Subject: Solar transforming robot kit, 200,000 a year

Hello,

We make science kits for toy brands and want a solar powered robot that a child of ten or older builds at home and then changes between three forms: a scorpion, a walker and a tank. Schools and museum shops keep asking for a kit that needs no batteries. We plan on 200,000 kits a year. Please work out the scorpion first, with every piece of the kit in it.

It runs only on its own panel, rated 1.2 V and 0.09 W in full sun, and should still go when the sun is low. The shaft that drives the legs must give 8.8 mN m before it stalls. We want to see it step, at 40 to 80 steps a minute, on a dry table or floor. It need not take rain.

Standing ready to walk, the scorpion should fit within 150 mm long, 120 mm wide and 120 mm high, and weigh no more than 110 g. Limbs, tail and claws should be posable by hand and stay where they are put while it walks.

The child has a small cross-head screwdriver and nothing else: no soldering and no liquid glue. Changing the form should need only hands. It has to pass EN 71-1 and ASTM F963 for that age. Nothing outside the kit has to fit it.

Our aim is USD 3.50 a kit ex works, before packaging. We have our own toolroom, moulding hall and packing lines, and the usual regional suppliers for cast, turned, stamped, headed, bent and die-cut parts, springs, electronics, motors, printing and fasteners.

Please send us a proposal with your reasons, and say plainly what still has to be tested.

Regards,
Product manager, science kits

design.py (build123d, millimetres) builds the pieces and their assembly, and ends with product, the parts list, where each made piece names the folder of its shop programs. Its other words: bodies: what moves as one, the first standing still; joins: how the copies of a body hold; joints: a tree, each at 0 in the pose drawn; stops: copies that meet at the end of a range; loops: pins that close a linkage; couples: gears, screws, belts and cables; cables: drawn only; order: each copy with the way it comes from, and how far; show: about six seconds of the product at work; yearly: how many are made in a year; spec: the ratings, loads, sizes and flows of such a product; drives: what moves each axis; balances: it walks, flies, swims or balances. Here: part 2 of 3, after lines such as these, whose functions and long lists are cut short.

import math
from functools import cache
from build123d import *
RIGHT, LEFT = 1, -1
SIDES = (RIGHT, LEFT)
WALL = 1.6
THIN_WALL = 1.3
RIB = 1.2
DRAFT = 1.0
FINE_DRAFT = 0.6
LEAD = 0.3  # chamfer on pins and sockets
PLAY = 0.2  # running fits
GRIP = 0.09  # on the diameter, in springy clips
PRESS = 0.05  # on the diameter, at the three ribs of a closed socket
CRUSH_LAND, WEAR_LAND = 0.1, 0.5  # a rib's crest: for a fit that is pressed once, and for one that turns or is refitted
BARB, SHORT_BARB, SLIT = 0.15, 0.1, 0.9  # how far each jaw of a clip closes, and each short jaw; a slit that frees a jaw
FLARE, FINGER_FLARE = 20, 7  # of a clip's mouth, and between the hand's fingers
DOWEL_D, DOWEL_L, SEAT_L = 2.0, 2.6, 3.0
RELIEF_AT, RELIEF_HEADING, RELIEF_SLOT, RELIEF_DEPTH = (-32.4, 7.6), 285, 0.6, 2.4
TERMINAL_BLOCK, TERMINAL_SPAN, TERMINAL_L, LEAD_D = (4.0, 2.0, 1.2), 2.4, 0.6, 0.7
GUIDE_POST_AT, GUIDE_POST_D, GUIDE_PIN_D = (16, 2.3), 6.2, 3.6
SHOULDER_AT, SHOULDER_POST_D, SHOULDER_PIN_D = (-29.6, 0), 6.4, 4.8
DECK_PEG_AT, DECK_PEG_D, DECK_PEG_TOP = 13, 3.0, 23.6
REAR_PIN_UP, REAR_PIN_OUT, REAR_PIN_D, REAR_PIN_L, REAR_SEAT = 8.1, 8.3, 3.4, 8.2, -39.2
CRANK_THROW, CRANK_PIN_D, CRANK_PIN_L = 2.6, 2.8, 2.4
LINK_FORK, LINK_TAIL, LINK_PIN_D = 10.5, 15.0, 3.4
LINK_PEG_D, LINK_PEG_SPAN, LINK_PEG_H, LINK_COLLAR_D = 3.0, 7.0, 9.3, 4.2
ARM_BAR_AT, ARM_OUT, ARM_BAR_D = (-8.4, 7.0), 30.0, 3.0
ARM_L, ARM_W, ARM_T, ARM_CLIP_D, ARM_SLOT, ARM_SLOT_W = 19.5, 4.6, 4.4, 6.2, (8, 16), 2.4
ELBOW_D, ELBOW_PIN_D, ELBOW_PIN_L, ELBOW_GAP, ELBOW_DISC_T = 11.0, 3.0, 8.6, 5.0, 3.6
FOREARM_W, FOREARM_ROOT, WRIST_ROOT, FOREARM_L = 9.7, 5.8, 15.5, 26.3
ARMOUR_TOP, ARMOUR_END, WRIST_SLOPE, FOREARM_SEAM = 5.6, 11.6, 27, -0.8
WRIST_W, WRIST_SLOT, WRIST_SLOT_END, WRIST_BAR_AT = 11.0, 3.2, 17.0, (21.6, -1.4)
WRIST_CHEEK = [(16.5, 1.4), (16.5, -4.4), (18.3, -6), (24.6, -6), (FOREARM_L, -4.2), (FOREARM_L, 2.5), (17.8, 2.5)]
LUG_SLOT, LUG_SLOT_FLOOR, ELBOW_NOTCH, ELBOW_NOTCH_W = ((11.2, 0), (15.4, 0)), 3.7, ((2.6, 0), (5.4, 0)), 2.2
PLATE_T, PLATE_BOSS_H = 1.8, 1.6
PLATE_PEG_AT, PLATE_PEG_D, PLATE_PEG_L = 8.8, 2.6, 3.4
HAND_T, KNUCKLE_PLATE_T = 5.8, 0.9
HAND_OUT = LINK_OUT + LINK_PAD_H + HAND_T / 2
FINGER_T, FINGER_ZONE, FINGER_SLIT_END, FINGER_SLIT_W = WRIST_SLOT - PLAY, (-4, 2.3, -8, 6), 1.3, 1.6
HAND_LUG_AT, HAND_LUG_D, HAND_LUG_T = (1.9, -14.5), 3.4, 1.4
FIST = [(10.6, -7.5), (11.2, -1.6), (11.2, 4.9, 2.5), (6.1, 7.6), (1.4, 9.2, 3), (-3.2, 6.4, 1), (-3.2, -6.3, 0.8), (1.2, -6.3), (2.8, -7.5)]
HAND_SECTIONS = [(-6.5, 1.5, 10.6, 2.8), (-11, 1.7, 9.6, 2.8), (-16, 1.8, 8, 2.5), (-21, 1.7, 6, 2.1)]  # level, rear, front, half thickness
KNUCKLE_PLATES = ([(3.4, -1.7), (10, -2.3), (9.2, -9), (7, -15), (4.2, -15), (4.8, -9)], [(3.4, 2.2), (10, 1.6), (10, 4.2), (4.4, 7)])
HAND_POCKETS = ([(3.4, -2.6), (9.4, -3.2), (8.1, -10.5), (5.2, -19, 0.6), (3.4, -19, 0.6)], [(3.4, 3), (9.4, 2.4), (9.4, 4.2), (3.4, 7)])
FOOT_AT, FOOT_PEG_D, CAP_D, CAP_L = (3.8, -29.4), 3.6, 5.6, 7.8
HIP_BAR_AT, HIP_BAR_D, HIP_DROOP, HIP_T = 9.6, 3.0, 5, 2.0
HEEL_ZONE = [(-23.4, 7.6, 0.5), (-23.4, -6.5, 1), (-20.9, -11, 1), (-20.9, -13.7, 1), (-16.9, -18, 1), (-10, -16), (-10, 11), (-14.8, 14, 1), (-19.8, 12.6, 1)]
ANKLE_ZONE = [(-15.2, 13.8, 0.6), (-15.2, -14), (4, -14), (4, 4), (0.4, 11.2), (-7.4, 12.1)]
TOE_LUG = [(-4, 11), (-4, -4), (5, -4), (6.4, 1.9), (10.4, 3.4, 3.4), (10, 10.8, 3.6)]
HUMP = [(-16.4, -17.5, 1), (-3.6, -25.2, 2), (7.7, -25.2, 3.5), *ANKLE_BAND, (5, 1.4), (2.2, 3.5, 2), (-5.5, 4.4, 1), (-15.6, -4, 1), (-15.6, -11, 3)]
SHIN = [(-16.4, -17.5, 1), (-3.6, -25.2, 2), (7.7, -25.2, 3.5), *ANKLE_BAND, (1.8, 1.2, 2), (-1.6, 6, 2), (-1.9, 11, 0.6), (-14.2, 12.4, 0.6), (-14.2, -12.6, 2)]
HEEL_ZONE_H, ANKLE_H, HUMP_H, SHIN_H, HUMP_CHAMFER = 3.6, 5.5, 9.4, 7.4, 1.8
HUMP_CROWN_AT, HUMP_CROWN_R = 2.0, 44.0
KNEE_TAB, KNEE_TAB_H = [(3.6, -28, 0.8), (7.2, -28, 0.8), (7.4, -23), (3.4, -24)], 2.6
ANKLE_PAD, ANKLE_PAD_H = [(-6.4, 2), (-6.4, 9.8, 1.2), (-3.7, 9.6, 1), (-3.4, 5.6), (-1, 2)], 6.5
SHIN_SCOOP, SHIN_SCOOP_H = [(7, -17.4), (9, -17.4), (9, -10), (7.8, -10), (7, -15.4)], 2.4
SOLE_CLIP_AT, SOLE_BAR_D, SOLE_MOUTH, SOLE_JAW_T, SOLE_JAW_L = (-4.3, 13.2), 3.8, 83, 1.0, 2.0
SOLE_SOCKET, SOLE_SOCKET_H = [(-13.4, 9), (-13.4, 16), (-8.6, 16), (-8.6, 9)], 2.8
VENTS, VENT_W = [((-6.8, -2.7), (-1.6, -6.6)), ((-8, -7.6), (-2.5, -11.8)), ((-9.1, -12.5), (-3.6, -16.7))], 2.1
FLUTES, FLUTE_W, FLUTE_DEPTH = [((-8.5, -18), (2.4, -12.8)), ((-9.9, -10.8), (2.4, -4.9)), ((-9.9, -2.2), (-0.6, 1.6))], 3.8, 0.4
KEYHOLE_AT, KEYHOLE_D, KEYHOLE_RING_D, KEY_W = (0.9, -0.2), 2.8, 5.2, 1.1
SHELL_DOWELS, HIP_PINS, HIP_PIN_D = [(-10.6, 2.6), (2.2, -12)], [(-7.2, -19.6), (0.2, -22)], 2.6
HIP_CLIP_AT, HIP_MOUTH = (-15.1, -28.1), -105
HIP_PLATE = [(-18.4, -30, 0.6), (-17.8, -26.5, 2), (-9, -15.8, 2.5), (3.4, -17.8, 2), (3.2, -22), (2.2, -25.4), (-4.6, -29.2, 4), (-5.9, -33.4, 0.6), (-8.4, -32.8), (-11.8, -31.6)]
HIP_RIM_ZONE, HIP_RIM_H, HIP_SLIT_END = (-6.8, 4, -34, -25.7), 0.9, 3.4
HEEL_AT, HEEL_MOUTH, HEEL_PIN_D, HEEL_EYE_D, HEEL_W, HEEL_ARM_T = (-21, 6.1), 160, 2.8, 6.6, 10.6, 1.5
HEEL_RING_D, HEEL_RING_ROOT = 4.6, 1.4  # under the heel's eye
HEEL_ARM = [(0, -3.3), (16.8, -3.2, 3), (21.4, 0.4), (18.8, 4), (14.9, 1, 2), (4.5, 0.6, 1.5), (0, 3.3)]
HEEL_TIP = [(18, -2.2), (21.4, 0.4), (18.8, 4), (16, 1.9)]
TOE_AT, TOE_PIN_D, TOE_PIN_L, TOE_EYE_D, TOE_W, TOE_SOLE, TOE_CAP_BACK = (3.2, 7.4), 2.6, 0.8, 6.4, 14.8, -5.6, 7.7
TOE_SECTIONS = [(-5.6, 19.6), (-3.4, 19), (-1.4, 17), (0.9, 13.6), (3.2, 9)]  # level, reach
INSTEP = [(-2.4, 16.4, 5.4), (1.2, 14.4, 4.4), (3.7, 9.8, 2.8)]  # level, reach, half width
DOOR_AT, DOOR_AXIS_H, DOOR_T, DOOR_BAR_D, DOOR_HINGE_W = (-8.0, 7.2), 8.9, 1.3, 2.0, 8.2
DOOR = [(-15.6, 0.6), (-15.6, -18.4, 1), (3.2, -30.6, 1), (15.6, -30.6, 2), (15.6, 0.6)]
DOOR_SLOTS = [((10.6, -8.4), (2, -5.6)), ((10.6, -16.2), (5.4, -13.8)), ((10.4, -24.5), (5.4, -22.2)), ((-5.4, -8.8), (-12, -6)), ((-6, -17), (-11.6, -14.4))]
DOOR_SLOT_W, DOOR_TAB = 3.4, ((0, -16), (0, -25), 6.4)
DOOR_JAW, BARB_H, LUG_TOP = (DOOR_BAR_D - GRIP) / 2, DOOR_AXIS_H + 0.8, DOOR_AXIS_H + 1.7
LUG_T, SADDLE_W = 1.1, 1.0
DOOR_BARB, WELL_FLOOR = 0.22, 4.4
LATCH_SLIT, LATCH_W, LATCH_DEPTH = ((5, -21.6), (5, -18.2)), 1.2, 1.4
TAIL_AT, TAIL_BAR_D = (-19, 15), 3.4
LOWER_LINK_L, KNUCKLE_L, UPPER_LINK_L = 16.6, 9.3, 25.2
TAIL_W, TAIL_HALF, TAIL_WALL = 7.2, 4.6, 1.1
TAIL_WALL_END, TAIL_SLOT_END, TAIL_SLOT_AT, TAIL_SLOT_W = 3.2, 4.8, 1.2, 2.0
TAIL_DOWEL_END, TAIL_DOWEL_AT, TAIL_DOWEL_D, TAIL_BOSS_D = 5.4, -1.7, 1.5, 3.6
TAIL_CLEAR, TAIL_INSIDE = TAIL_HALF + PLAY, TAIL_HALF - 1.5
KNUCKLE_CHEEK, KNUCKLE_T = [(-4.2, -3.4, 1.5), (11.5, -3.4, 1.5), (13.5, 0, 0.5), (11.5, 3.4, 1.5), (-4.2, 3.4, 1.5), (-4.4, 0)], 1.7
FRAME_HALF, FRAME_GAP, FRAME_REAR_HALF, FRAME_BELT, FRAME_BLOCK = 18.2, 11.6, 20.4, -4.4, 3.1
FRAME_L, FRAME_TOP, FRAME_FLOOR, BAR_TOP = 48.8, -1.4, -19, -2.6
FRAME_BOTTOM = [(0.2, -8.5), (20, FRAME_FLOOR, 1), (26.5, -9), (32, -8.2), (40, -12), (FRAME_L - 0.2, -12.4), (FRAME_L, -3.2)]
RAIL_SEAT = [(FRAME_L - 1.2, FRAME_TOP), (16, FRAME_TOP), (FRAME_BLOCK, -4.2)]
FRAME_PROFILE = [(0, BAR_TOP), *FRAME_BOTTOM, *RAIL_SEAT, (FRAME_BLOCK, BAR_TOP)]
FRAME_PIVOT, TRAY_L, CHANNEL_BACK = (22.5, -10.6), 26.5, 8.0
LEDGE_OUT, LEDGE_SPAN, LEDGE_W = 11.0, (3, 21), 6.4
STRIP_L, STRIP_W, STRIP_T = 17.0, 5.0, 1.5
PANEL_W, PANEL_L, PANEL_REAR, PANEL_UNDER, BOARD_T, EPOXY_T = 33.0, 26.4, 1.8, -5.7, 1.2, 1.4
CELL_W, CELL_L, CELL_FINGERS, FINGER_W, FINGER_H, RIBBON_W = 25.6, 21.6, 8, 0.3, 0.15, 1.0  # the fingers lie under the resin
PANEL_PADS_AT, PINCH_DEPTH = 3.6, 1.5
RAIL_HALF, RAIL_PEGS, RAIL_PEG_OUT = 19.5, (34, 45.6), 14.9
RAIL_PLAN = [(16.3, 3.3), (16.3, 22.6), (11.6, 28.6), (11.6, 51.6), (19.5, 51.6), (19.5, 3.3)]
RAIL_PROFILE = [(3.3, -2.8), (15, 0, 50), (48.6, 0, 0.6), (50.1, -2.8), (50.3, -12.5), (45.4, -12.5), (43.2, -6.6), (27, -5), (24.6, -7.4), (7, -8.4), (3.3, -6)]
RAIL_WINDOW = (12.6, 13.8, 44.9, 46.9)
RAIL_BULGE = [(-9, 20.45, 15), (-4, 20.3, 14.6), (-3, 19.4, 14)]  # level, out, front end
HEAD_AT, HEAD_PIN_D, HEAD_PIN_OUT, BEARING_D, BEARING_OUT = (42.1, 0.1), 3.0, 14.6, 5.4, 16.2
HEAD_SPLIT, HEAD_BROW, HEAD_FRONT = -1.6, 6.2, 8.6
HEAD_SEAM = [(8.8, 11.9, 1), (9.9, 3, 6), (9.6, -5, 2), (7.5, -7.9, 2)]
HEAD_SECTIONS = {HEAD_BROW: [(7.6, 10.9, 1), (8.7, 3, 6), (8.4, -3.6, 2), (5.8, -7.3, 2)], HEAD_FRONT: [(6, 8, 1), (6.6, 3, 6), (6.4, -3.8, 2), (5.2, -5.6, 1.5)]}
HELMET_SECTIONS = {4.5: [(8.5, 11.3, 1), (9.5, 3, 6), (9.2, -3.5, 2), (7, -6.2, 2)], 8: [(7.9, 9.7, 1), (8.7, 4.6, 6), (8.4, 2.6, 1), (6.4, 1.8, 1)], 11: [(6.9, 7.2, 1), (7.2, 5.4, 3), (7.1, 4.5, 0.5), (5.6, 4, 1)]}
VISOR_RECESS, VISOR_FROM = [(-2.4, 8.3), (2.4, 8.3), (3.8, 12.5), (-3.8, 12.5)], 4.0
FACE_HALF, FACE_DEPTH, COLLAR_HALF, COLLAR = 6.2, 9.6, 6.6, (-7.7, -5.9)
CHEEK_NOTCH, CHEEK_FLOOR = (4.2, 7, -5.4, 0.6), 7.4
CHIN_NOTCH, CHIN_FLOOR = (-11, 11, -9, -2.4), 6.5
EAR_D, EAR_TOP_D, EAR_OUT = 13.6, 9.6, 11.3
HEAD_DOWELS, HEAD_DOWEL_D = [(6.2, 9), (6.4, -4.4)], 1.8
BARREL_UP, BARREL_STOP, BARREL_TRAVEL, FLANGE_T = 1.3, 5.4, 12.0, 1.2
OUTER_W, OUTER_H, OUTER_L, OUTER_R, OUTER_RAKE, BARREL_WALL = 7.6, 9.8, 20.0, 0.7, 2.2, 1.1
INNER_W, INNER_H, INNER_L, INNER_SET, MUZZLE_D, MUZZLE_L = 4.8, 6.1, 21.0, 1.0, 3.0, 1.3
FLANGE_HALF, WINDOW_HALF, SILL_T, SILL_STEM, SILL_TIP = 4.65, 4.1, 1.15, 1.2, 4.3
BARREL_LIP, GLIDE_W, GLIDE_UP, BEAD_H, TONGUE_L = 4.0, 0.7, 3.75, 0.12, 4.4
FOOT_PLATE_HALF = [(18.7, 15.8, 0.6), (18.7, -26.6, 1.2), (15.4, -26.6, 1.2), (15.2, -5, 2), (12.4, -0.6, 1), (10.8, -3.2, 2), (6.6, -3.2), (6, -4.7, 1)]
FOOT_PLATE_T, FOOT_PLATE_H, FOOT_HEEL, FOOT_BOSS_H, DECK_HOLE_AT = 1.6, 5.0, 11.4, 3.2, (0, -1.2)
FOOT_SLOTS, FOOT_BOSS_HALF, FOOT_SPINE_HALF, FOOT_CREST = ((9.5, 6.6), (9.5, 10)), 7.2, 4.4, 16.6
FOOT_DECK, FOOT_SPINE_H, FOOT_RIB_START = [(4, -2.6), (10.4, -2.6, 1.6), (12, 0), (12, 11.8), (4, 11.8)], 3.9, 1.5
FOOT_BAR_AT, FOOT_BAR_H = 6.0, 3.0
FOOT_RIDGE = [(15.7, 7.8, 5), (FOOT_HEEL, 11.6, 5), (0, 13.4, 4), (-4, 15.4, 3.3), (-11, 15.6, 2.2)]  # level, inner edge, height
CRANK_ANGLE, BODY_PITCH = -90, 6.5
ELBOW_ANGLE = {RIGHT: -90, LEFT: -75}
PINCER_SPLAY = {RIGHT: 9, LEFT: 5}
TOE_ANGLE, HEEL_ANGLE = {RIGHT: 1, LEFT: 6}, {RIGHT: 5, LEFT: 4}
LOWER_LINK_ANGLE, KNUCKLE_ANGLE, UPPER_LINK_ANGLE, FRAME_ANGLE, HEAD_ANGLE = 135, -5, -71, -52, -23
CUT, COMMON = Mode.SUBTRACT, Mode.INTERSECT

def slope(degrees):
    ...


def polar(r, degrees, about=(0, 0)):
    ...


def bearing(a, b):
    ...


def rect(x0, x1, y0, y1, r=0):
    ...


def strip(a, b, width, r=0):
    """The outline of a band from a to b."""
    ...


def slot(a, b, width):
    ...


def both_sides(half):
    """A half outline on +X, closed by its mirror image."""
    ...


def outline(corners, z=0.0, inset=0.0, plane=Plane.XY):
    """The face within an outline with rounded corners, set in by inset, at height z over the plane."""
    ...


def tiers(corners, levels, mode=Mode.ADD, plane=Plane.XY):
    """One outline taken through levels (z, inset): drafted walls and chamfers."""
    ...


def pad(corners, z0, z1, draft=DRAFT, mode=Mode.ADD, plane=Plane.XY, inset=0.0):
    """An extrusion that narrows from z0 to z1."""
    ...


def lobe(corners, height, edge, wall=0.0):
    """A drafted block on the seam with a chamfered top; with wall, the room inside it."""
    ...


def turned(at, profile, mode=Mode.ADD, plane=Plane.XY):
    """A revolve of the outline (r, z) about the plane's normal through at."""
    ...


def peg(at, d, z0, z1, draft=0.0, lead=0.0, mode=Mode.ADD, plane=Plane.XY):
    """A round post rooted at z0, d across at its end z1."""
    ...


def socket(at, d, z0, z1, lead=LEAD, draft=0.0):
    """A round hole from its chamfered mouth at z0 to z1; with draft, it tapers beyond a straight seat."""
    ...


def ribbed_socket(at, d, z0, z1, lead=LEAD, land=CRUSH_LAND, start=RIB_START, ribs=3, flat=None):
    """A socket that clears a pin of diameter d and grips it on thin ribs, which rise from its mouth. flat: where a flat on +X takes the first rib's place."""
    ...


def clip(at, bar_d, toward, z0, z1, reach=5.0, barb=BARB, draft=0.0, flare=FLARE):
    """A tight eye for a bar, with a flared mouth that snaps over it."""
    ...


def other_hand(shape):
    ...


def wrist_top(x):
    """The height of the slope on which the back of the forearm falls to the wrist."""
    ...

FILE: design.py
def make_forearm():
    face, half = ELBOW_GAP / 2, FOREARM_W / 2
    top, under = face + ELBOW_DISC_T, min(c[1] for c in WRIST_CHEEK)
    bar_z = WRIST_BAR_AT[1]
    with BuildPart() as forearm:
        # the wrist's two armoured cheeks
        tiers(rect(WRIST_ROOT, FOREARM_L - 0.1, -WRIST_W / 2, WRIST_W / 2, 1.2), [(face, 0), (under + 0.6, 0.1), (under, 0.7)])
        pad(WRIST_CHEEK, -WRIST_W, WRIST_W, 0, COMMON, Plane.XZ)
        pad(rect(WRIST_ROOT, WRIST_SLOT_END + 2, -half, half), face, -face - PLATE_T)
        pad(rect(FOREARM_ROOT, WRIST_SLOT_END + 2, -half, half), face, FOREARM_SEAM)
        tiers(rect(0, WRIST_SLOT_END + 2, -half, half), [(face, 0), (ARMOUR_TOP - 0.5, 0.05), (ARMOUR_TOP, 0.55)])
        pad([(ARMOUR_END - 1, wrist_top(ARMOUR_END - 1)), (FOREARM_L, wrist_top(FOREARM_L)), (FOREARM_L, top)], -WRIST_W, WRIST_W, 0, CUT, Plane.XZ)
        turned((0, 0), [(0, face), (ELBOW_D / 2, face), (ELBOW_D / 2 - 0.1, top, 1.2), (0, top)])
        pad(slot(*ELBOW_NOTCH, ELBOW_NOTCH_W), top, ARMOUR_TOP - 0.2, mode=CUT)
        # cored from inside, beyond the socket of the plate's peg
        pad(rect(PLATE_PEG_AT + PLATE_PEG_D / 2 + RIB, WRIST_ROOT - 0.4, -half + WALL, half - WALL, 0.5), FOREARM_SEAM, face - 0.3, mode=CUT)
        ribbed_socket((PLATE_PEG_AT, 0), PLATE_PEG_D, FOREARM_SEAM, FOREARM_SEAM + PLATE_PEG_L + LEAD, start=0.5)
        ribbed_socket((0, 0), ELBOW_PIN_D, face, ELBOW_PIN_L / 2 + 0.3, land=WEAR_LAND, start=0.5)
        # in the walker and the tank the hand lies on the slope: its lower fingers clip over this bar, and its lug sits in the slot
        tiers(rect(WRIST_SLOT_END, FOREARM_L + 1, -WRIST_SLOT / 2, WRIST_SLOT / 2), [(under, -0.06), (bar_z, 0), (top, -0.1)], CUT)
        peg(WRIST_BAR_AT, LINK_PEG_D, -WRIST_SLOT, WRIST_SLOT, plane=Plane.XZ)
        pad(slot(*LUG_SLOT, HAND_LUG_T + PLAY), LUG_SLOT_FLOOR, top, -DRAFT, CUT)
    return forearm.part


def make_forearm_plate():
    seam, half = FOREARM_SEAM + ELBOW_GAP / 2, FOREARM_W / 2 - 0.05
    with BuildPart() as plate:
        peg((0, 0), ELBOW_D, 0, -PLATE_T, lead=0.4)
        pad(rect(0, WRIST_ROOT - PLAY, -half, half), 0, -PLATE_T)
        pad(rect(FOREARM_ROOT, WRIST_ROOT - PLAY, -half, half), 0, seam)
        peg((0, 0), ELBOW_PIN_D + 2.8, -PLATE_T, -PLATE_T - PLATE_BOSS_H, DRAFT)
        peg((PLATE_PEG_AT, 0), PLATE_PEG_D, seam, seam + PLATE_PEG_L, lead=LEAD)
        ribbed_socket((0, 0), ELBOW_PIN_D, 0, -PLATE_T - PLATE_BOSS_H, land=WEAR_LAND, start=0.5)
    return plate.part


@cache
def make_right_hand():
    half = HAND_T / 2
    foot_x, foot_y = FOOT_AT
    bar = (HIP_BAR_AT, 0)
    with BuildPart() as hand:
        tiers(FIST, [(-half, 0.7), (0.7 - half, 0.05), (0, 0), (half - 1, 0.05), (half, 1)])
        loft([outline([(rear, 0), (rear + 0.3, h, 1), (front - 0.6, h, 1.8), (front, 0), (front - 0.6, -h, 1.4), (rear + 0.3, -h, 1)], -y, plane=Plane.XZ) for y, rear, front, h in HAND_SECTIONS])
        for plate in KNUCKLE_PLATES:
            tiers(plate, [(half - 1, 0), (half + KNUCKLE_PLATE_T - 0.6, 0.05), (half + KNUCKLE_PLATE_T, 0.6)])
        peg((foot_x, 0), FOOT_PEG_D, -HAND_SECTIONS[-1][0] - 1, -foot_y - 1.6, lead=0.6, plane=Plane.XZ)
        peg(HAND_LUG_AT, HAND_LUG_D, -HAND_LUG_T / 2, HAND_LUG_T / 2)
        # the fingers are thin enough for the wrist's slot; their two eyes take its bar, or the leg link's pegs
        for way in SIDES:
            pad(rect(*FINGER_ZONE), way * FINGER_T / 2, way * HAND_T, 0, CUT)
        for way in SIDES:
            clip((0, way * LINK_PEG_SPAN / 2), LINK_PEG_D, 180, -half, half, barb=SHORT_BARB, flare=FINGER_FLARE)
        tiers(slot((-5, 0), (FINGER_SLIT_END, 0), FINGER_SLIT_W), [(-half, -0.05), (0, 0), (half, -0.05)], CUT)
        # window and bar for the pincer's hip plate with its rim
        gap = HIP_T + HIP_RIM_H + PLAY
        middle = polar(-HIP_RIM_H / 2, 90 - HIP_DROOP, bar)
        tiers(strip(polar(-5.9, -HIP_DROOP, middle), polar(4, -HIP_DROOP, middle), gap), [(-half, -0.05), (0, 0), (half, -0.05)], CUT)
        upright = Plane((*middle, 0), x_dir=(0, 0, 1), z_dir=(*polar(1, 90 - HIP_DROOP), 0))
        peg((0, 0), HIP_BAR_D, -gap / 2 - 0.3, gap / 2 + 0.3, plane=upright)
        # cored from the inner side
        for pocket in HAND_POCKETS:
            pad(pocket, -half, half - WALL - 0.2, mode=CUT)
    return hand.part


def make_left_hand():
    return other_hand(make_right_hand())


def make_foot_cap():
    with BuildPart() as cap:
        peg((0, 0), CAP_D, 0, CAP_L - CAP_D / 2, DRAFT)
        with Locations((0, 0, CAP_L - CAP_D / 2)):
            Sphere(CAP_D / 2, arc_size1=0, align=None)
        floor = CAP_L - WALL
        ribbed_socket((0, 0), FOOT_PEG_D, 0, floor - 0.55, 0.2)
        turned((0, 0), [(0, floor - 0.55), (FOOT_PEG_D / 2 - 0.05, floor - 0.55), (FOOT_PEG_D / 2 - 0.55, floor), (0, floor)], CUT)
    return cap.part


# ---------------------------------------------------------------- pincers


def hump(wall):
    """The vented armour of the upper shell, crowned from side to side."""
    with BuildPart() as armour:
        lobe(HUMP, HUMP_H, HUMP_CHAMFER, wall)
        peg((HUMP_CROWN_AT, HUMP_H - 0.1 - HUMP_CROWN_R), 2 * (HUMP_CROWN_R - wall), -40, 40, mode=COMMON, plane=Plane.XZ)
    return armour.part


@cache
def shell_skin(vented, wall=0.0):
    with BuildPart() as skin:
        lobe(HEEL_ZONE, HEEL_ZONE_H, 0.5 + 0.6 * wall, wall)
        lobe(ANKLE_ZONE, ANKLE_H, 0.5 + 0.6 * wall, wall)
        lobe(TOE_LUG, ANKLE_H, 0.7 + 0.6 * wall, wall)
        if vented:
            add(hump(wall))
        else:
            lobe(SHIN, SHIN_H, 0.6 + 0.6 * wall, wall)
    return skin.part


# The hip plate's two clips are as far apart as the leg link's pegs, on which they sit in the walker.
HIP_CLIPS = [HIP_CLIP_AT, polar(LINK_PEG_SPAN, HIP_MOUTH + 90, HIP_CLIP_AT)]
HIP_GAP = strip((-13.4, -19.2), (3.8, -25.4), 8)
# The well in the door shell from whose floor the two springy hinge lugs rise
WELL_HALF = DOOR_HINGE_W / 2 - PLAY + SLIT
WELL = (DOOR_AT[0] - WELL_HALF, DOOR_AT[0] + WELL_HALF, DOOR_AT[1] - DOOR_JAW, DOOR_AT[1] + DOOR_JAW + LUG_T + SLIT)
LUG_ROOT = DOOR_JAW + (DOOR_AXIS_H - WELL_FLOOR) * slope(FINE_DRAFT)


def heel_relief():
    """The slit round the heel's clip. It leaves a thin open ring on one stem, whose two jaws spring."""
    with BuildPart() as slit:
        pad(slot(HEEL_AT, polar(4, HEEL_MOUTH, HEEL_AT), HEEL_RING_D + 2 * SLIT), 0, HEEL_ZONE_H, -FINE_DRAFT)
        peg(HEEL_AT, HEEL_RING_D - 0.08, 0, HEEL_ZONE_H, FINE_DRAFT, mode=CUT)
        pad(strip(HEEL_AT, polar(-HEEL_RING_D, HEEL_MOUTH, HEEL_AT), HEEL_RING_ROOT), 0, HEEL_ZONE_H, FINE_DRAFT, CUT)
    return slit.part


def leg_shell(vented):
    """What both shells of a pincer share: skin, sockets, pivots and bosses."""
    with BuildPart() as room:
        add(shell_skin(vented, WALL))
        pad(SOLE_SOCKET, -1, SOLE_SOCKET_H)
        pad(HIP_GAP, -1, HIP_T / 2 + 0.05, 0)
        peg(HEEL_AT, HEEL_RING_D + 2 * (SLIT + RIB), ANKLE_H, 0, DRAFT, mode=CUT)
        peg(TOE_AT, TOE_PIN_D + 2 * RIB, ANKLE_H, ANKLE_H - WALL - 0.8, DRAFT, mode=CUT)
        peg(SOLE_CLIP_AT, SOLE_BAR_D + 2 * RIB, SHIN_H, 0, DRAFT, mode=CUT)
        for at in SHELL_DOWELS:
            peg(at, DOWEL_D + 2.2, HUMP_H, 0, FINE_DRAFT, mode=CUT)
        for at in HIP_PINS:
            peg(at, HIP_PIN_D + 1.6, HUMP_H, HIP_T / 2 + 0.05, FINE_DRAFT, mode=CUT)
        if not vented:
            pad(rect(WELL[0] - RIB, WELL[1] + RIB, WELL[2] - 2, WELL[3] + RIB), WELL_FLOOR - LUG_T, SHIN_H, -DRAFT, CUT)
    with BuildPart() as shell:
        add(shell_skin(vented))
        tiers(KNEE_TAB, [(0, 0), (KNEE_TAB_H - 0.5, 0.05), (KNEE_TAB_H, 0.5)])
        pad(strip(*(polar(r, SOLE_MOUTH, SOLE_CLIP_AT) for r in (-2.6, SOLE_JAW_L)), SOLE_BAR_D + 2 * SOLE_JAW_T), 0, HEEL_ZONE_H, FINE_DRAFT)
        if vented:
            lobe(ANKLE_PAD, ANKLE_PAD_H, 0.6)
        add(room.part, mode=CUT)
        pad(SHIN_SCOOP, 0, SHIN_SCOOP_H, mode=CUT)
        # in the walker this clip stands on the foot plate's bar
        clip(SOLE_CLIP_AT, SOLE_BAR_D, SOLE_MOUTH, 0, SHIN_H + 1, 3, SHORT_BARB, FINE_DRAFT)
        add(heel_relief(), mode=CUT)
        clip(HEEL_AT, HEEL_PIN_D, HEEL_MOUTH, 0, HEEL_ZONE_H, 3, draft=FINE_DRAFT)
        ribbed_socket(TOE_AT, TOE_PIN_D, ANKLE_H, ANKLE_H - 1.1, 0.14, WEAR_LAND, 0.25)
    return shell.part


@cache
def make_right_vent_shell():
    with BuildPart() as shell:
        add(leg_shell(True))
        peg(KEYHOLE_AT, KEYHOLE_RING_D, HUMP_H - 1.4, HUMP_H + 0.4, DRAFT, 0.2)
        peg(KEYHOLE_AT, KEYHOLE_D, HUMP_H + 0.4, ANKLE_H, FINE_DRAFT, mode=CUT)
        pad(slot(KEYHOLE_AT, polar(KEYHOLE_D / 2, 90, KEYHOLE_AT), KEY_W), HUMP_H + 0.4, HUMP_H - 1.2, mode=CUT)
        for a, b in VENTS:
            pad(slot(a, b, VENT_W), HUMP_H, ANKLE_H - 1, mode=CUT, inset=-0.05)
        for at in SHELL_DOWELS:
            ribbed_socket(at, DOWEL_D, 0, SEAT_L)
        for at in HIP_PINS:
            ribbed_socket(at, DOWEL_D, HIP_T / 2 + 0.05, HIP_T / 2 + SEAT_L, 0.2)
    return shell.part


def make_left_vent_shell():
    return other_hand(make_right_vent_shell())


def door_lugs():
    """Where the two pairs of hinge lugs stand, across the shell."""
    x, near, far = DOOR_AT[0], SADDLE_W / 2 + SLIT, DOOR_HINGE_W / 2 - PLAY
    return [(x - far, x - near), (x + near, x + far)]


@cache
def make_left_door_shell():
    (x, y), jaw = DOOR_AT, DOOR_JAW
    fixed = [(jaw, SHIN_H), (jaw, BARB_H), (jaw + 0.2, LUG_TOP), (jaw + 1, LUG_TOP, 0.5), (jaw + LUG_T, SHIN_H)]
    springy = [(LUG_ROOT, WELL_FLOOR), (jaw, DOOR_AXIS_H + 0.3), (jaw - DOOR_BARB, BARB_H), (jaw + 0.1, LUG_TOP), (jaw + 0.9, LUG_TOP, 0.4), (jaw + LUG_T, WELL_FLOOR)]
    with BuildPart() as shell:
        add(leg_shell(False))
        for a, b in FLUTES:
            pad(slot(a, b, FLUTE_W), SHIN_H, SHIN_H - FLUTE_DEPTH, 20, CUT)
        pad(slot(*LATCH_SLIT, LATCH_W), SHIN_H, SHIN_H - WALL - 0.6, mode=CUT)
        # the door's bar snaps onto a saddle, between two short lugs and two long barbed ones; windows let the barbs be moulded
        pad(rect(*WELL), SHIN_H, WELL_FLOOR, FINE_DRAFT, CUT)
        pad(rect(x - SADDLE_W / 2, x + SADDLE_W / 2, y - jaw - 0.6, y + jaw), DOOR_AXIS_H - DOOR_BAR_D / 2, WELL_FLOOR, -FINE_DRAFT)
        for x0, x1 in door_lugs():
            pad(rect(x0 - 0.1, x1 + 0.1, y + LUG_ROOT - RIB, y + LUG_ROOT), WELL_FLOOR, WELL_FLOOR - LUG_T, 0, CUT)
            for way, lug in ((-1, fixed), (1, springy)):
                pad([(y + way * c[0], *c[1:]) for c in lug], x0, x1, 0, plane=Plane.YZ)
        for at in SHELL_DOWELS:
            peg(at, DOWEL_D, 0.5, -DOWEL_L, lead=LEAD)
        for at in HIP_PINS:
            peg(at, HIP_PIN_D, HIP_T, -HIP_T / 2)
            peg(at, DOWEL_D, 0, -HIP_T / 2 - DOWEL_L, lead=LEAD)
    return shell.part


def make_right_door_shell():
    return other_hand(make_left_door_shell())


@cache
def make_left_door():
    half = DOOR_HINGE_W / 2
    with BuildPart() as door:
        tiers(DOOR, [(-DOOR_T, 0.1), (0, 0), (DOOR_T - 0.4, 0.05), (DOOR_T, 0.4)])
        pad(DOOR, -DOOR_T, 0, mode=CUT, inset=THIN_WALL)
        pad(slot(*DOOR_TAB), 0, 0.3 - DOOR_T)
        pad(rect(-half - RIB, half + RIB, -3 - RIB, 0), 0, -DOOR_T)
        for a, b in DOOR_SLOTS:
            pad(slot(a, b, DOOR_SLOT_W), 0, DOOR_T, 0, CUT)
        pad(rect(-half, half, -3, 1), -DOOR_T, DOOR_T, 0, CUT)
        # the latch tab wedges in a slit of the shell
        (x, rear), (_, front) = ((x - DOOR_AT[0], y - DOOR_AT[1]) for x, y in LATCH_SLIT)
        tip = SHIN_H - LATCH_DEPTH - DOOR_AXIS_H
        tiers(slot((x, rear + 0.4), (x, front - 0.4), LATCH_W), [(0, -0.02), (tip + LEAD, 0), (tip, LEAD)])
        peg((0, 0), DOOR_BAR_D, -half - RIB, half + RIB, plane=Plane.YZ)
        pad(rect(-SADDLE_W / 2, SADDLE_W / 2, -3, 0), -0.8, 0.8, 0)
    return door.part


def make_right_door():
    return other_hand(make_left_door())


@cache
def make_right_hip_plate():
    half = HIP_T / 2
    with BuildPart() as plate:
        # on the door's side, a rim stiffens the free edge and runs round both clips
        pad(HIP_PLATE, -half - HIP_RIM_H, 0, 0)
        pad(HIP_PLATE, -half - HIP_RIM_H, 0, 0, CUT, inset=RIB)
        pad(rect(*HIP_RIM_ZONE), -half - HIP_RIM_H, 0, 0, COMMON)
        for at in HIP_CLIPS:
            pad(slot(at, polar(4, HIP_MOUTH, at), HIP_BAR_D + 2 * RIB), -half - HIP_RIM_H, 0, 0)
        pad(HIP_PLATE, -half - HIP_RIM_H, 0, 0, COMMON)
        pad(HIP_PLATE, -half, half, 0)
        for at in HIP_CLIPS:
            clip(at, HIP_BAR_D, HIP_MOUTH, -half - HIP_RIM_H, half, barb=SHORT_BARB)
        between = [(a + b) / 2 for a, b in zip(*HIP_CLIPS)]
        pad(slot(polar(-HIP_SLIT_END, HIP_MOUTH, between), polar(4, HIP_MOUTH, between), SLIT), -half, half, 0, CUT)
        for at in HIP_PINS:
            peg(at, HIP_PIN_D + PLAY / 2, -half, half, mode=CUT)
        pad(strip(HIP_PINS[1], polar(-8, HIP_MOUTH, HIP_PINS[1]), HIP_PIN_D - 0.6), -half, half, 0, CUT)
    return plate.part


def make_left_hip_plate():
    return other_hand(make_right_hip_plate())


def make_heel():
    half = HEEL_W / 2
    with BuildPart() as heel:
        for way in SIDES:
            pad(HEEL_ARM, way * (half - HEEL_ARM_T), way * half, 0, plane=Plane.XZ)
            peg((0, 0), HEEL_EYE_D, way * (half - HEEL_ARM_T), way * half, plane=Plane.XZ)
        pad(HEEL_TIP, HEEL_ARM_T - half, half - HEEL_ARM_T, 0, plane=Plane.XZ)
        peg((0, 0), HEEL_PIN_D, -half, half, plane=Plane.XZ)
    return heel.part


def toe_dome(wall=0.0):
    """The toe's rounded cap, running back into its two arms; with wall, the room under it."""
    half, back = TOE_W / 2 - wall, -TOE_EYE_D
    with BuildPart() as dome:
        sections = []
        for k, (z, reach) in enumerate(TOE_SECTIONS):
            z, width = z - wall * (k / 4 if k else 0.5), half - (z - TOE_SOLE) * slope(DRAFT)
            reach -= wall
            shoulder = reach - 8.5
            with BuildSketch(Plane.XY.offset(z)) as level:
                with BuildLine():
                    Polyline((shoulder, width), (back - wall, width), (back - wall, -width), (shoulder, -width))
                    Spline((shoulder, -width), (reach - 2.4, -0.7 * width), (reach, 0), (reach - 2.4, 0.7 * width), (shoulder, width), tangents=((1, 0), (-1, 0)))
                make_face()
            sections.append(level.sketch)
        loft(sections)
    return dome.part


TOE_WALL = TOE_W / 2 - ANKLE_H - PLAY


@cache
def make_right_toe():
    eye, inner = TOE_EYE_D / 2, TOE_W / 2 - TOE_WALL
    with BuildPart() as toe:
        add(toe_dome())
        # the instep swells from the shoe
        loft([outline([(TOE_CAP_BACK - 1, -half), (reach, -half, half), (reach, half, half), (TOE_CAP_BACK - 1, half)], z) for z, reach, half in INSTEP])
        add(toe_dome(TOE_WALL), mode=CUT)
        tiers(rect(-12, TOE_CAP_BACK, -inner + 0.1, inner - 0.1), [(TOE_SOLE, -0.15), (0, -0.05), (eye + 1, -0.1)], CUT)
        pad(slot((TOE_CAP_BACK - 1, 0), (TOE_CAP_BACK + 2, 0), 2.2), eye + 1, -1, mode=CUT)
        pad([(-eye, eye + 0.01, eye), (-eye, -eye, eye), (0.8, -eye, 1), (3.2, TOE_SOLE - 0.01), (22, TOE_SOLE - 0.01), (22, eye + 1), (3, eye + 1), (3, eye + 0.01)], -TOE_W, TOE_W, 0, COMMON, Plane.XZ)
        # the lower arm is cut back to pass the door's side of the shell
        pad([(0, -eye), (10.3, -eye), (10.5, TOE_SOLE - 1), (0, TOE_SOLE - 1)], 0, TOE_W, 0, CUT, Plane.XZ)
        for way in SIDES:
            peg((0, 0), TOE_PIN_D, way * (inner + 0.5), way * (inner - 0.1 - TOE_PIN_L), lead=0.2, plane=Plane.XZ)
    return toe.part


def make_left_toe():
    return other_hand(make_right_toe())


FOOT_WINDOW_HALF = SOLE_BAR_D / 2 + SOLE_JAW_T + 2 * PLAY
FOOT_WINDOW = rect(-FOOT_WINDOW_HALF, FOOT_WINDOW_HALF, FOOT_BAR_AT - HEEL_ZONE_H - PLAY, FOOT_BAR_AT + HEEL_ZONE_H + PLAY)

def make_foot_plate():
    edge, top = FOOT_PLATE_HALF[0][:2]
    with BuildPart() as plate:
        pad(both_sides(FOOT_PLATE_HALF), 0, FOOT_PLATE_T)
        # a ridge along each prong, which swells into the heel
        for way in SIDES:
            sections = []
            for y, inner, high in FOOT_RIDGE:
                corners = [(inner, 1), (edge - 0.1, 1), (edge - 0.3, 0.6 * high + 0.3), (FOOT_CREST, high), (inner + 0.2, min(2.4, 0.8 * high))]
                sections.append(outline([(way * x, z) for x, z in corners], -y, plane=Plane.XZ))
            loft(sections, ruled=True)
            tiers([(way * c[0], *c[1:]) for c in FOOT_DECK], [(1, 0), (FOOT_BOSS_H - 0.4, 0.05), (FOOT_BOSS_H, 0.45)])
            pad(slot(*((way * x, y) for x, y in FOOT_SLOTS), 1.3), 0, FOOT_PLATE_H, -FINE_DRAFT, CUT)
        tiers(rect(-FOOT_BOSS_HALF, FOOT_BOSS_HALF, FOOT_HEEL - 0.8, top - 0.1), [(1, 0), (3, 0.05), (FOOT_PLATE_H, 1.6)])
        tiers(rect(-FOOT_SPINE_HALF, FOOT_SPINE_HALF, -FOOT_SPINE_HALF, FOOT_HEEL + 1), [(1, 0), (2.6, 0.1), (FOOT_SPINE_H, 1.4)])
        # in the walker the leg's sole clip comes down through this window onto the bar
        tiers(FOOT_WINDOW, [(0, -0.05), (FOOT_BAR_H, 0), (FOOT_PLATE_H, -0.05)], CUT)
        peg((0, FOOT_BAR_H), SOLE_BAR_D, HEEL_ZONE_H + 1.4 - FOOT_BAR_AT, -FOOT_HEEL - 1, plane=Plane.XZ)
        pad([(top - 0.1, FOOT_PLATE_T), (top - 0.3, FOOT_PLATE_H), (top, FOOT_PLATE_H), (top, FOOT_PLATE_T)], -edge, edge, 0, CUT, Plane.YZ)
        socket(DECK_HOLE_AT, DECK_PEG_D, 0, FOOT_PLATE_H, draft=FINE_DRAFT)
        for way in SIDES:
            ribbed_socket((way * REAR_PIN_OUT, 0), REAR_PIN_D, 0, FOOT_BOSS_H, land=WEAR_LAND, start=FOOT_RIB_START)
    return plate.part


# ---------------------------------------------------------------- tail, frame and head


def tail_half(length, side):
    """Half of a hollow tail link. The leads run in it, past its two dowel bosses."""
    half, inside = TAIL_W / 2, TAIL_INSIDE
    dowels = [(x, TAIL_DOWEL_AT) for x in (TAIL_DOWEL_END, length - TAIL_DOWEL_END)]
    with BuildPart() as link:
        tiers(slot((0, 0), (length, 0), TAIL_W), [(inside, 0), (TAIL_HALF - 0.3, 0.03), (TAIL_HALF, 0.3)])
        for way in SIDES:
            tiers(rect(TAIL_WALL_END, length - TAIL_WALL_END, way * (half - TAIL_WALL), way * half), [(inside, 0), (0, 0.05)])
        for at in dowels:
            peg(at, TAIL_BOSS_D, inside, 0, FINE_DRAFT)
            if side == RIGHT:
                peg(at, TAIL_DOWEL_D, 0, -2, lead=0.2)
            else:
                ribbed_socket(at, TAIL_DOWEL_D, 0, 2.4, 0.14, start=0.4)
        pad(slot((TAIL_SLOT_END, TAIL_SLOT_AT), (length - TAIL_SLOT_END, TAIL_SLOT_AT), TAIL_SLOT_W), inside, TAIL_HALF, 0, CUT)
        clip((0, 0), TAIL_BAR_D, 180, inside, TAIL_HALF)
        clip((length, 0), TAIL_BAR_D, 0, inside, TAIL_HALF)
    return link.part


def make_right_lower_link():
    return tail_half(LOWER_LINK_L, RIGHT)


def make_left_lower_link():
    return other_hand(tail_half(LOWER_LINK_L, LEFT))


def make_right_upper_link():
    return tail_half(UPPER_LINK_L, RIGHT)


def make_left_upper_link():
    return other_hand(tail_half(UPPER_LINK_L, LEFT))


def make_tail_knuckle():
    outer, deep = TAIL_CLEAR + KNUCKLE_T, max(c[1] for c in KNUCKLE_CHEEK)
    with BuildPart() as knuckle:
        for way in SIDES:
            tiers(rect(-6, 15, way * TAIL_CLEAR, way * outer), [(-deep, 0.06), (0, 0), (deep, 0.06)])
        pad(KNUCKLE_CHEEK, -outer, outer, 0, COMMON, Plane.XZ)
        for x in (0, KNUCKLE_L):
            peg((x, 0), TAIL_BAR_D, -TAIL_CLEAR - 0.5, TAIL_CLEAR + 0.5, plane=Plane.XZ)
    return knuckle.part


LEDGE_TOP, PINCH_TOP = PANEL_UNDER - STRIP_T, PANEL_UNDER - PLAY


def frame_tub(wall=0.0):
    """The tray with its two arms; with wall, the room in them."""
    plan = both_sides([(FRAME_HALF, -2), (FRAME_HALF, FRAME_L + 2), (FRAME_GAP, FRAME_L + 2), (FRAME_GAP, TRAY_L)])
    profile = [(0, 3), *FRAME_BOTTOM, (FRAME_L, 3)] if wall else FRAME_PROFILE
    with BuildPart() as tub:
        tiers(plan, [(FRAME_FLOOR - 1, wall + 0.27), (FRAME_BELT, wall), (4, wall - 0.14 if wall else 0.14)])
        pad(profile, -FRAME_REAR_HALF, FRAME_REAR_HALF, 0, COMMON, Plane.YZ, wall)
    return tub.part


def make_panel_frame():
    pivot_z = FRAME_PIVOT[1]
    ledges = [rect(way * LEDGE_OUT - LEDGE_W / 2, way * LEDGE_OUT + LEDGE_W / 2, *LEDGE_SPAN, 2) for way in SIDES]
    with BuildPart() as room:
        add(frame_tub(THIN_WALL))
        pad(rect(-PANEL_W / 2 - PLAY, PANEL_W / 2 + PLAY, PANEL_REAR - PLAY, PANEL_REAR + PANEL_L + PLAY), PANEL_UNDER - PLAY, 3, -DRAFT)
        for ledge in ledges:
            pad(ledge, LEDGE_TOP, FRAME_FLOOR, -DRAFT, CUT)
        pad(rect(-TAIL_CLEAR - THIN_WALL, TAIL_CLEAR + THIN_WALL, CHANNEL_BACK - THIN_WALL, TRAY_L + 2), pivot_z + 3.4, FRAME_FLOOR, -DRAFT, CUT)
        for way in SIDES:
            for y in RAIL_PEGS:
                peg((way * RAIL_PEG_OUT, y), DOWEL_D + 2.6, FRAME_FLOOR, 0, FINE_DRAFT, mode=CUT)
            # the front boss is joined fully to the arm's end wall
            pad(rect(way * FRAME_GAP, way * FRAME_HALF, max(RAIL_PEGS), FRAME_L), FRAME_FLOOR, 0, 0, CUT)
    with BuildPart() as frame:
        add(frame_tub())
        for way in SIDES:
            block = rect(way * (FRAME_HALF - 1), way * FRAME_REAR_HALF, 0.05, FRAME_BLOCK, 0.5)
            tiers(block, [(-8.4, 0.2), (FRAME_BELT, 0), (BAR_TOP, 0.05)])
        add(room.part, mode=CUT)
        for ledge in ledges:
            pad(ledge, FRAME_FLOOR, LEDGE_TOP - THIN_WALL, mode=CUT, inset=1)
        # the tail's upper link comes up through a channel to this bar
        tiers(rect(-TAIL_CLEAR, TAIL_CLEAR, CHANNEL_BACK, TRAY_L + 3), [(FRAME_FLOOR, -0.1), (pivot_z, 0), (PANEL_UNDER, -0.06)], CUT)
        peg(FRAME_PIVOT, TAIL_BAR_D, -TAIL_CLEAR - 0.6, TAIL_CLEAR + 0.6, plane=Plane.YZ)
        # strain relief: the channel's back wall rises to the panel, and pinches each lead in a slot
        pad(rect(-TAIL_CLEAR, TAIL_CLEAR, CHANNEL_BACK - THIN_WALL + 0.1, CHANNEL_BACK - 0.1), pivot_z + 3.4, PINCH_TOP, 0)
        for way in SIDES:
            x = way * TERMINAL_SPAN / 2
            tiers(rect(x - RELIEF_SLOT / 2, x + RELIEF_SLOT / 2, CHANNEL_BACK - 2, CHANNEL_BACK + 1), [(PINCH_TOP, -0.25), (PINCH_TOP - 0.4, 0), (PINCH_TOP - PINCH_DEPTH, 0)], CUT)
            for y in RAIL_PEGS:
                ribbed_socket((way * RAIL_PEG_OUT, y), DOWEL_D, FRAME_TOP, FRAME_TOP - SEAT_L - LEAD)
    return frame.part


def side_plate_room(wall):
    """What lies under a side plate's top, and inside its skirt and front lip."""
    under = [(0, -14), (FRAME_L + 0.3, -14), (FRAME_L + 0.1, FRAME_BOTTOM[-1][1]), *RAIL_SEAT, (0, -5.2)]
    with BuildPart() as room:
        pad(under, 0, RAIL_HALF, 0, plane=Plane.YZ, inset=wall - THIN_WALL)
        pad(rect(-2, RAIL_HALF - wall + 0.25, -4, 60), -14, 0, FINE_DRAFT, COMMON)
    return room.part


@cache
def make_right_side_plate():
    y, z = HEAD_AT
    with BuildPart() as plate:
        tiers(RAIL_PLAN, [(-13, -0.2), (-0.5, 0), (0.01, 0.45)])
        loft([outline([(RAIL_HALF - 0.5, 3), (out, 3), (out, end - 4), (RAIL_HALF - 0.5, end)], level) for level, out, end in RAIL_BULGE], ruled=True)
        pad(RAIL_PROFILE, FRAME_GAP - 1, FRAME_REAR_HALF + 1, 0, COMMON, Plane.YZ)
        # the bearing cap of the head's pivot
        peg((y, z), BEARING_D, FRAME_GAP + 0.1, BEARING_OUT, lead=0.6, plane=Plane.YZ)
        add(side_plate_room(THIN_WALL), mode=CUT)
        grip = (HEAD_PIN_D - PRESS) / 2
        pad([(y - grip, -3), (y - grip, z + grip, grip), (y + grip, z + grip, grip), (y + grip, -3)], FRAME_GAP - 1, HEAD_PIN_OUT + PLAY, 0, CUT, Plane.YZ)
        pad(rect(*RAIL_WINDOW), 1, FRAME_TOP - 0.1, mode=CUT)
        for at in RAIL_PEGS:
            peg((RAIL_PEG_OUT, at), DOWEL_D, FRAME_TOP + 0.3, FRAME_TOP - SEAT_L, lead=LEAD)
    return plate.part


def make_left_side_plate():
    return other_hand(make_right_side_plate())


def make_foam_strip():
    with BuildPart() as foam:
        pad(rect(-STRIP_W / 2, STRIP_W / 2, -STRIP_L / 2, STRIP_L / 2, 0.5), 0, STRIP_T, 0)
    return foam.part


def make_solar_panel():
    top = BOARD_T + EPOXY_T
    with BuildPart() as panel:
        tiers(rect(-PANEL_W / 2, PANEL_W / 2, -PANEL_L / 2, PANEL_L / 2, 2.8), [(0, 0), (BOARD_T, 0), (top - 0.6, 0.7), (top - 0.15, 1.5), (top, 2.3)])
        # collector fingers, the joint between the two cells, and the ribbon along one edge
        with BuildSketch(Plane.YZ) as fingers:
            with Locations((0, top)), GridLocations(CELL_L / CELL_FINGERS, 0, CELL_FINGERS, 1):
                Polygon((-FINGER_W, 0), (FINGER_W, 0), (0, FINGER_H), align=None)
        extrude(fingers.sketch, amount=CELL_W / 2, both=True)
        pad(rect((CELL_W - RIBBON_W) / 2, (CELL_W + RIBBON_W) / 2, -CELL_L / 2, CELL_L / 2), top, top + FINGER_H + 0.05, 30)
        pad(rect(-CELL_W / 2, CELL_W / 2 - RIBBON_W, -0.15, 0.15), top, top - 0.1, 0, CUT)
        for side in SIDES:
            peg((side * TERMINAL_SPAN / 2, PANEL_PADS_AT - PANEL_REAR - PANEL_L / 2), 1.6, 0, -0.4, lead=0.3)  # solder pads
    return panel.part


def ears():
    """The two low cones round the head's pivots, whole: the seam cuts them in two."""
    with BuildPart() as cones:
        for way in SIDES:
            turned((0, 0), [(0, way * 8.6), (EAR_D / 2, way * 8.6), (EAR_TOP_D / 2, way * EAR_OUT, 1), (0, way * EAR_OUT)], plane=Plane.ZY)
    return cones.part


def dowel_places():
    return [(way * x, y) for x, y in HEAD_DOWELS for way in SIDES]


def barrel_section(width, height, r):
    return rect(-width / 2, width / 2, -height / 2, height / 2, r)


def mirrored(box):
    """A rectangle on +X, and its twin on -X."""
    return [rect(way * box[0], way * box[1], *box[2:]) for way in SIDES]


# The barrel's window. Its sill is a T on one stem, whose two arms spring and press the barrel's corners up into two bevels
SLIDE_L = BARREL_TRAVEL + FLANGE_T + CHIN_FLOOR - BARREL_STOP  # how much of the barrel passes over the sill
SLIDE_LEAN = (OUTER_L - SLIDE_L) * slope(0.5)
BEVEL_AT = (OUTER_W + OUTER_H) / 2 - OUTER_R * (2 - math.sqrt(2)) + 2 * SLIDE_LEAN  # where a bevel would cross the barrel's centre lines
PAD_BEVEL_AT, PAD_END = BEVEL_AT - GRIP / math.sqrt(2), SILL_TIP - 0.5
WINDOW_RISE = OUTER_H / 2 + 0.35
WINDOW_TOP, SILL_TOP, SILL_PAD = BARREL_UP + WINDOW_RISE, BARREL_UP - WINDOW_RISE, BARREL_UP + PAD_END - PAD_BEVEL_AT
SILL_UNDER, LEDGE = SILL_TOP - SILL_T, SILL_PAD + SLIT
WINDOW = both_sides([
    (BEVEL_AT - WINDOW_RISE, WINDOW_TOP), (WINDOW_HALF, BARREL_UP + BEVEL_AT - WINDOW_HALF), (WINDOW_HALF, LEDGE), (SILL_TIP + SLIT, LEDGE), (SILL_TIP + SLIT, SILL_UNDER - SLIT, 0.4),
    (SILL_STEM / 2, SILL_UNDER - SLIT, 0.3), (SILL_STEM / 2, SILL_UNDER, 0.3), (SILL_TIP, SILL_UNDER), (SILL_TIP, SILL_PAD), (PAD_END, SILL_PAD), (PAD_BEVEL_AT - WINDOW_RISE, SILL_TOP),
])


def make_head_shell():
    seam = both_sides(HEAD_SEAM)
    with BuildPart() as room:
        loft([outline(seam, HEAD_SPLIT - 1, WALL - 0.05), *(outline(both_sides(half), z - WALL * (z / HEAD_FRONT) ** 2, WALL) for z, half in HEAD_SECTIONS.items())], ruled=True)
        pad(rect(-WINDOW_HALF, WINDOW_HALF, SILL_TOP - SLIT, WINDOW_TOP, 0.6), BARREL_STOP, HEAD_FRONT, -DRAFT, CUT, inset=-RIB)
        pad(rect(-SILL_TIP - 0.4, SILL_TIP + 0.4, CHIN_NOTCH[2], SILL_PAD + 0.1), BARREL_STOP - FLANGE_T, HEAD_FRONT, -DRAFT, CUT)
        pad(rect(*CHIN_NOTCH), BARREL_STOP, HEAD_FRONT, -DRAFT, CUT, inset=-RIB)
        for at in dowel_places():
            peg(at, HEAD_DOWEL_D + 2, HEAD_FRONT, HEAD_SPLIT, FINE_DRAFT, mode=CUT)
    with BuildPart() as head:
        loft([outline(seam, HEAD_SPLIT), outline(seam, 0), *(outline(both_sides(half), z) for z, half in HEAD_SECTIONS.items())], ruled=True)
        add(ears())
        split(bisect_by=Plane.XY.offset(HEAD_SPLIT))
        for way in SIDES:
            peg((0, 0), HEAD_PIN_D, way * (EAR_OUT - 0.5), way * HEAD_PIN_OUT, lead=LEAD, plane=Plane.YZ)
        add(room.part, mode=CUT)
        tiers(WINDOW, [(z, -abs(z - CHIN_FLOOR) * slope(FINE_DRAFT)) for z in (HEAD_SPLIT, CHIN_FLOOR, HEAD_FRONT)], CUT)
        pad(rect(*CHIN_NOTCH), CHIN_FLOOR, HEAD_FRONT, -DRAFT, CUT)
        for at in dowel_places():
            peg(at, HEAD_DOWEL_D, HEAD_SPLIT + 0.5, HEAD_SPLIT - DOWEL_L, lead=LEAD)
    return head.part


FACE_STOP = HEAD_SPLIT - (BARREL_STOP - FLANGE_T - BARREL_TRAVEL)


def make_head_face():
    seam = both_sides(HEAD_SEAM)
    helmet = [(z, both_sides(half)) for z, half in HELMET_SECTIONS.items()]
    with BuildPart() as room:
        loft([outline(seam, -1, WALL - 0.05), outline(helmet[0][1], helmet[0][0] - 0.8, WALL + 0.2)], ruled=True)
        pad(rect(-FLANGE_HALF - 0.25, FLANGE_HALF + 0.25, -4.3, 7, 0.6), -1, FACE_STOP)
        pad(rect(-2.8, 2.8, -4.1, 6.8, 1), FACE_STOP, FACE_DEPTH - WALL - 0.2)
        pad(VISOR_RECESS, VISOR_FROM - RIB, FACE_DEPTH, -DRAFT, CUT, inset=-RIB)
        for at in dowel_places():
            peg(at, HEAD_DOWEL_D + 2, FACE_DEPTH, 0, FINE_DRAFT, mode=CUT)
    with BuildPart() as face:
        loft([outline(seam), *(outline(corners, z) for z, corners in helmet)], ruled=True)
        add(Pos(0, 0, HEAD_SPLIT) * ears())
        # jaw and collar are round in plan
        for half, depth, low, high in ((FACE_HALF, FACE_DEPTH, COLLAR[1] - 0.5, 5), (COLLAR_HALF, FACE_DEPTH + 0.7, *COLLAR)):
            plan = [(half, 0), (half - 0.2, depth - 2.6, 3.5), (0, depth + 0.6, 6), (0.2 - half, depth - 2.6, 3.5), (-half, 0)]
            block = extrude(outline(plan, -high, plane=Plane.XZ), amount=high - low, dir=(0, -1, 0), mode=Mode.PRIVATE)
            add(block & loft([outline(rect(-9, 9, low, high), z, z * slope(DRAFT)) for z in (0, depth + 1)], ruled=True, mode=Mode.PRIVATE))
        split(bisect_by=Plane.XY)
        pad(VISOR_RECESS, VISOR_FROM, max(HELMET_SECTIONS), -DRAFT, CUT)
        for notch in mirrored(CHEEK_NOTCH):
            pad(notch, CHEEK_FLOOR, FACE_DEPTH + 1, -DRAFT, CUT)
        add(room.part, mode=CUT)
        for at in dowel_places():
            ribbed_socket(at, HEAD_DOWEL_D, 0, SEAT_L, 0.2)
    return face.part


def make_outer_barrel():
    lean = OUTER_L * slope(0.5)
    bore = barrel_section(OUTER_W - 2 * BARREL_WALL, OUTER_H - 2 * BARREL_WALL, 0.4)
    with BuildPart() as barrel:
        # the corners grow rounder toward the root by just so much that the crest of each runs parallel, and slides evenly in the head
        levels = [(0, lean, OUTER_R + (lean - SLIDE_LEAN) * (2 + math.sqrt(2))), (SLIDE_L, SLIDE_LEAN, OUTER_R), (OUTER_L, 0, OUTER_R)]
        loft([outline(barrel_section(OUTER_W + 2 * more, OUTER_H + 2 * more, r), z) for z, more, r in levels], ruled=True)
        pad(rect(-FLANGE_HALF, FLANGE_HALF, -3.6, 3.6), 0, FLANGE_T)
        pad([(-OUTER_H, OUTER_L + OUTER_RAKE / 2), (OUTER_H, OUTER_L - 1.5 * OUTER_RAKE), (OUTER_H, OUTER_L + OUTER_RAKE)], -OUTER_W, OUTER_W, 0, CUT, Plane.YZ)
        tiers(bore, [(0, -lean), (OUTER_L - BARREL_LIP, -0.03)], CUT)
        pad(barrel_section(INNER_W + 0.5, INNER_H + 0.55, 0.4), OUTER_L - BARREL_LIP, OUTER_L, 0, CUT)
        # the inner barrel's flange glides on two lands without draft, and clicks in past a bead on the lower one, which is ramped both ways to strip from the core
        wall, end = OUTER_H / 2 - BARREL_WALL + lean + 0.1, OUTER_L - BARREL_LIP
        for way, bead in ((1, []), (-1, [(GLIDE_UP - BEAD_H, 0.65), (GLIDE_UP - BEAD_H, INNER_SET - 0.2)])):
            land = [(wall, 0), (wall - 0.1, 0), *bead, (GLIDE_UP, INNER_SET - 0.08), (GLIDE_UP, end), (wall, end)]
            pad([(way * y, z) for y, z in land], -GLIDE_W / 2, GLIDE_W / 2, 0, plane=Plane.YZ)
    return barrel.part


INNER_LEAN = INNER_L * slope(0.5)
TONGUE_TOP = BARREL_WALL - INNER_H / 2 - INNER_LEAN + 0.05


def make_inner_barrel():
    with BuildPart() as barrel:
        tiers(barrel_section(INNER_W, INNER_H, 0.8), [(0, -INNER_LEAN), (INNER_L - LEAD, 0), (INNER_L, LEAD)])
        pad(barrel_section(INNER_W - 0.6, 2 * GLIDE_UP + GRIP, 0.4), 0, FLANGE_T, 0)
        peg((0, 1), MUZZLE_D, INNER_L - 0.5, INNER_L + MUZZLE_L, DRAFT, 0.2)
        peg((0, 1), 1.2, INNER_L + MUZZLE_L, INNER_L + 0.3, DRAFT, mode=CUT)
        tiers(barrel_section(INNER_W - 2 * BARREL_WALL, INNER_H - 2 * BARREL_WALL, 0.4), [(0, -INNER_LEAN), (INNER_L - WALL, 0)], CUT)
        # two slits, which stay inside the outer barrel, make the lower wall a tongue: it springs over the bead and presses the flange on the lands
        slit = [(TONGUE_TOP - 0.05, 0), (TONGUE_TOP + SLIT + 0.05, 0), (TONGUE_TOP + SLIT, TONGUE_L, 0.4), (TONGUE_TOP, TONGUE_L, 0.4)]
        pad(slit, -INNER_W, INNER_W, 0, CUT, Plane.YZ)
    return barrel.part


# ---------------------------------------------------------------- the pose
# A link's frame has X across the robot, Y along the link and Z up from it.


def swung(at, degrees):
    return Pos(0, *at) * Rot(degrees, 0, 0)


def outward(frame, side, out):
    """Lays a piece's Z across the robot, away from the seam; X then runs forward on the right and back on the left."""
    return frame * Pos(side * out, 0, 0) * Plane((0, 0, 0), x_dir=(0, side, 0), z_dir=(side, 0, 0)).location


def either(frame, side, out):
    """The same for a piece that serves both sides, and so is turned over on the left."""
    return outward(frame, side, out) * Rot(0, 0, 90 - 90 * side)


def point(frame, x=0.0, y=0.0, z=0.0):
    return [round(v, 4) for v in (frame * Pos(x, y, z)).position]


def way(frame, x=0.0, y=0.0, z=0.0):
    return [round(v, 6) for v in (frame * Pos(x, y, z)).position - frame.position]


def in_mesh(angle, teeth, mate_teeth, toward):
    """The angle at which a gear's mate, lying toward that bearing from it, has a gap for its tooth."""
    return toward + 180 + ((toward - angle) * teeth - 180) / mate_teeth


crank_angle = {RIGHT: CRANK_ANGLE, LEFT: CRANK_ANGLE + 180}
crank_pin = {s: polar(CRANK_THROW, crank_angle[s]) for s in SIDES}
link_angle = {s: bearing(crank_pin[s], GUIDE_POST_AT) for s in SIDES}
rocker_angle = {s: bearing(SHOULDER_AT, polar(-LINK_TAIL, link_angle[s], crank_pin[s])) for s in SIDES}

lean = Rot(BODY_PITCH, 0, 0)
cap_centre = (FOOT_AT[0], FOOT_AT[1] + CAP_D / 2)
crank_height = CAP_D / 2 - min(point(lean * swung(crank_pin[s], link_angle[s]), s * HAND_OUT, *cap_centre)[2] for s in SIDES)

body = Pos(0, 0, crank_height) * lean
crank = {s: body * swung((0, 0), crank_angle[s]) for s in SIDES}
link = {s: body * swung(crank_pin[s], link_angle[s]) for s in SIDES}
rocker = {s: body * swung(SHOULDER_AT, rocker_angle[s]) for s in SIDES}
arm = {s: rocker[s] * Pos(s * ARM_OUT, *ARM_BAR_AT) for s in SIDES}
forearm = {s: arm[s] * swung((ARM_L, 0), ELBOW_ANGLE[s]) for s in SIDES}
hip = {s: link[s] * Pos(s * HAND_OUT, HIP_BAR_AT, 0) * Rot(-HIP_DROOP, 0, 0) * Rot(0, 0, -s * PINCER_SPLAY[s]) for s in SIDES}
pincer = {s: hip[s] * Pos(-s * HIP_CLIPS[0][0], -HIP_CLIPS[0][1], 0) for s in SIDES}
toe = {s: pincer[s] * Pos(s * TOE_AT[0], TOE_AT[1], 0) * Rot(0, 0, s * TOE_ANGLE[s]) for s in SIDES}
heel = {s: pincer[s] * Pos(s * HEEL_AT[0], HEEL_AT[1], 0) * Rot(0, 0, s * HEEL_ANGLE[s]) for s in SIDES}
door = {s: pincer[s] * Pos(s * DOOR_AT[0], DOOR_AT[1], -DOOR_AXIS_H) for s in SIDES}
face_down = Rot(0, 180, 0)

lower_link = body * swung(TAIL_AT, LOWER_LINK_ANGLE)
knuckle = lower_link * swung((LOWER_LINK_L, 0), KNUCKLE_ANGLE)
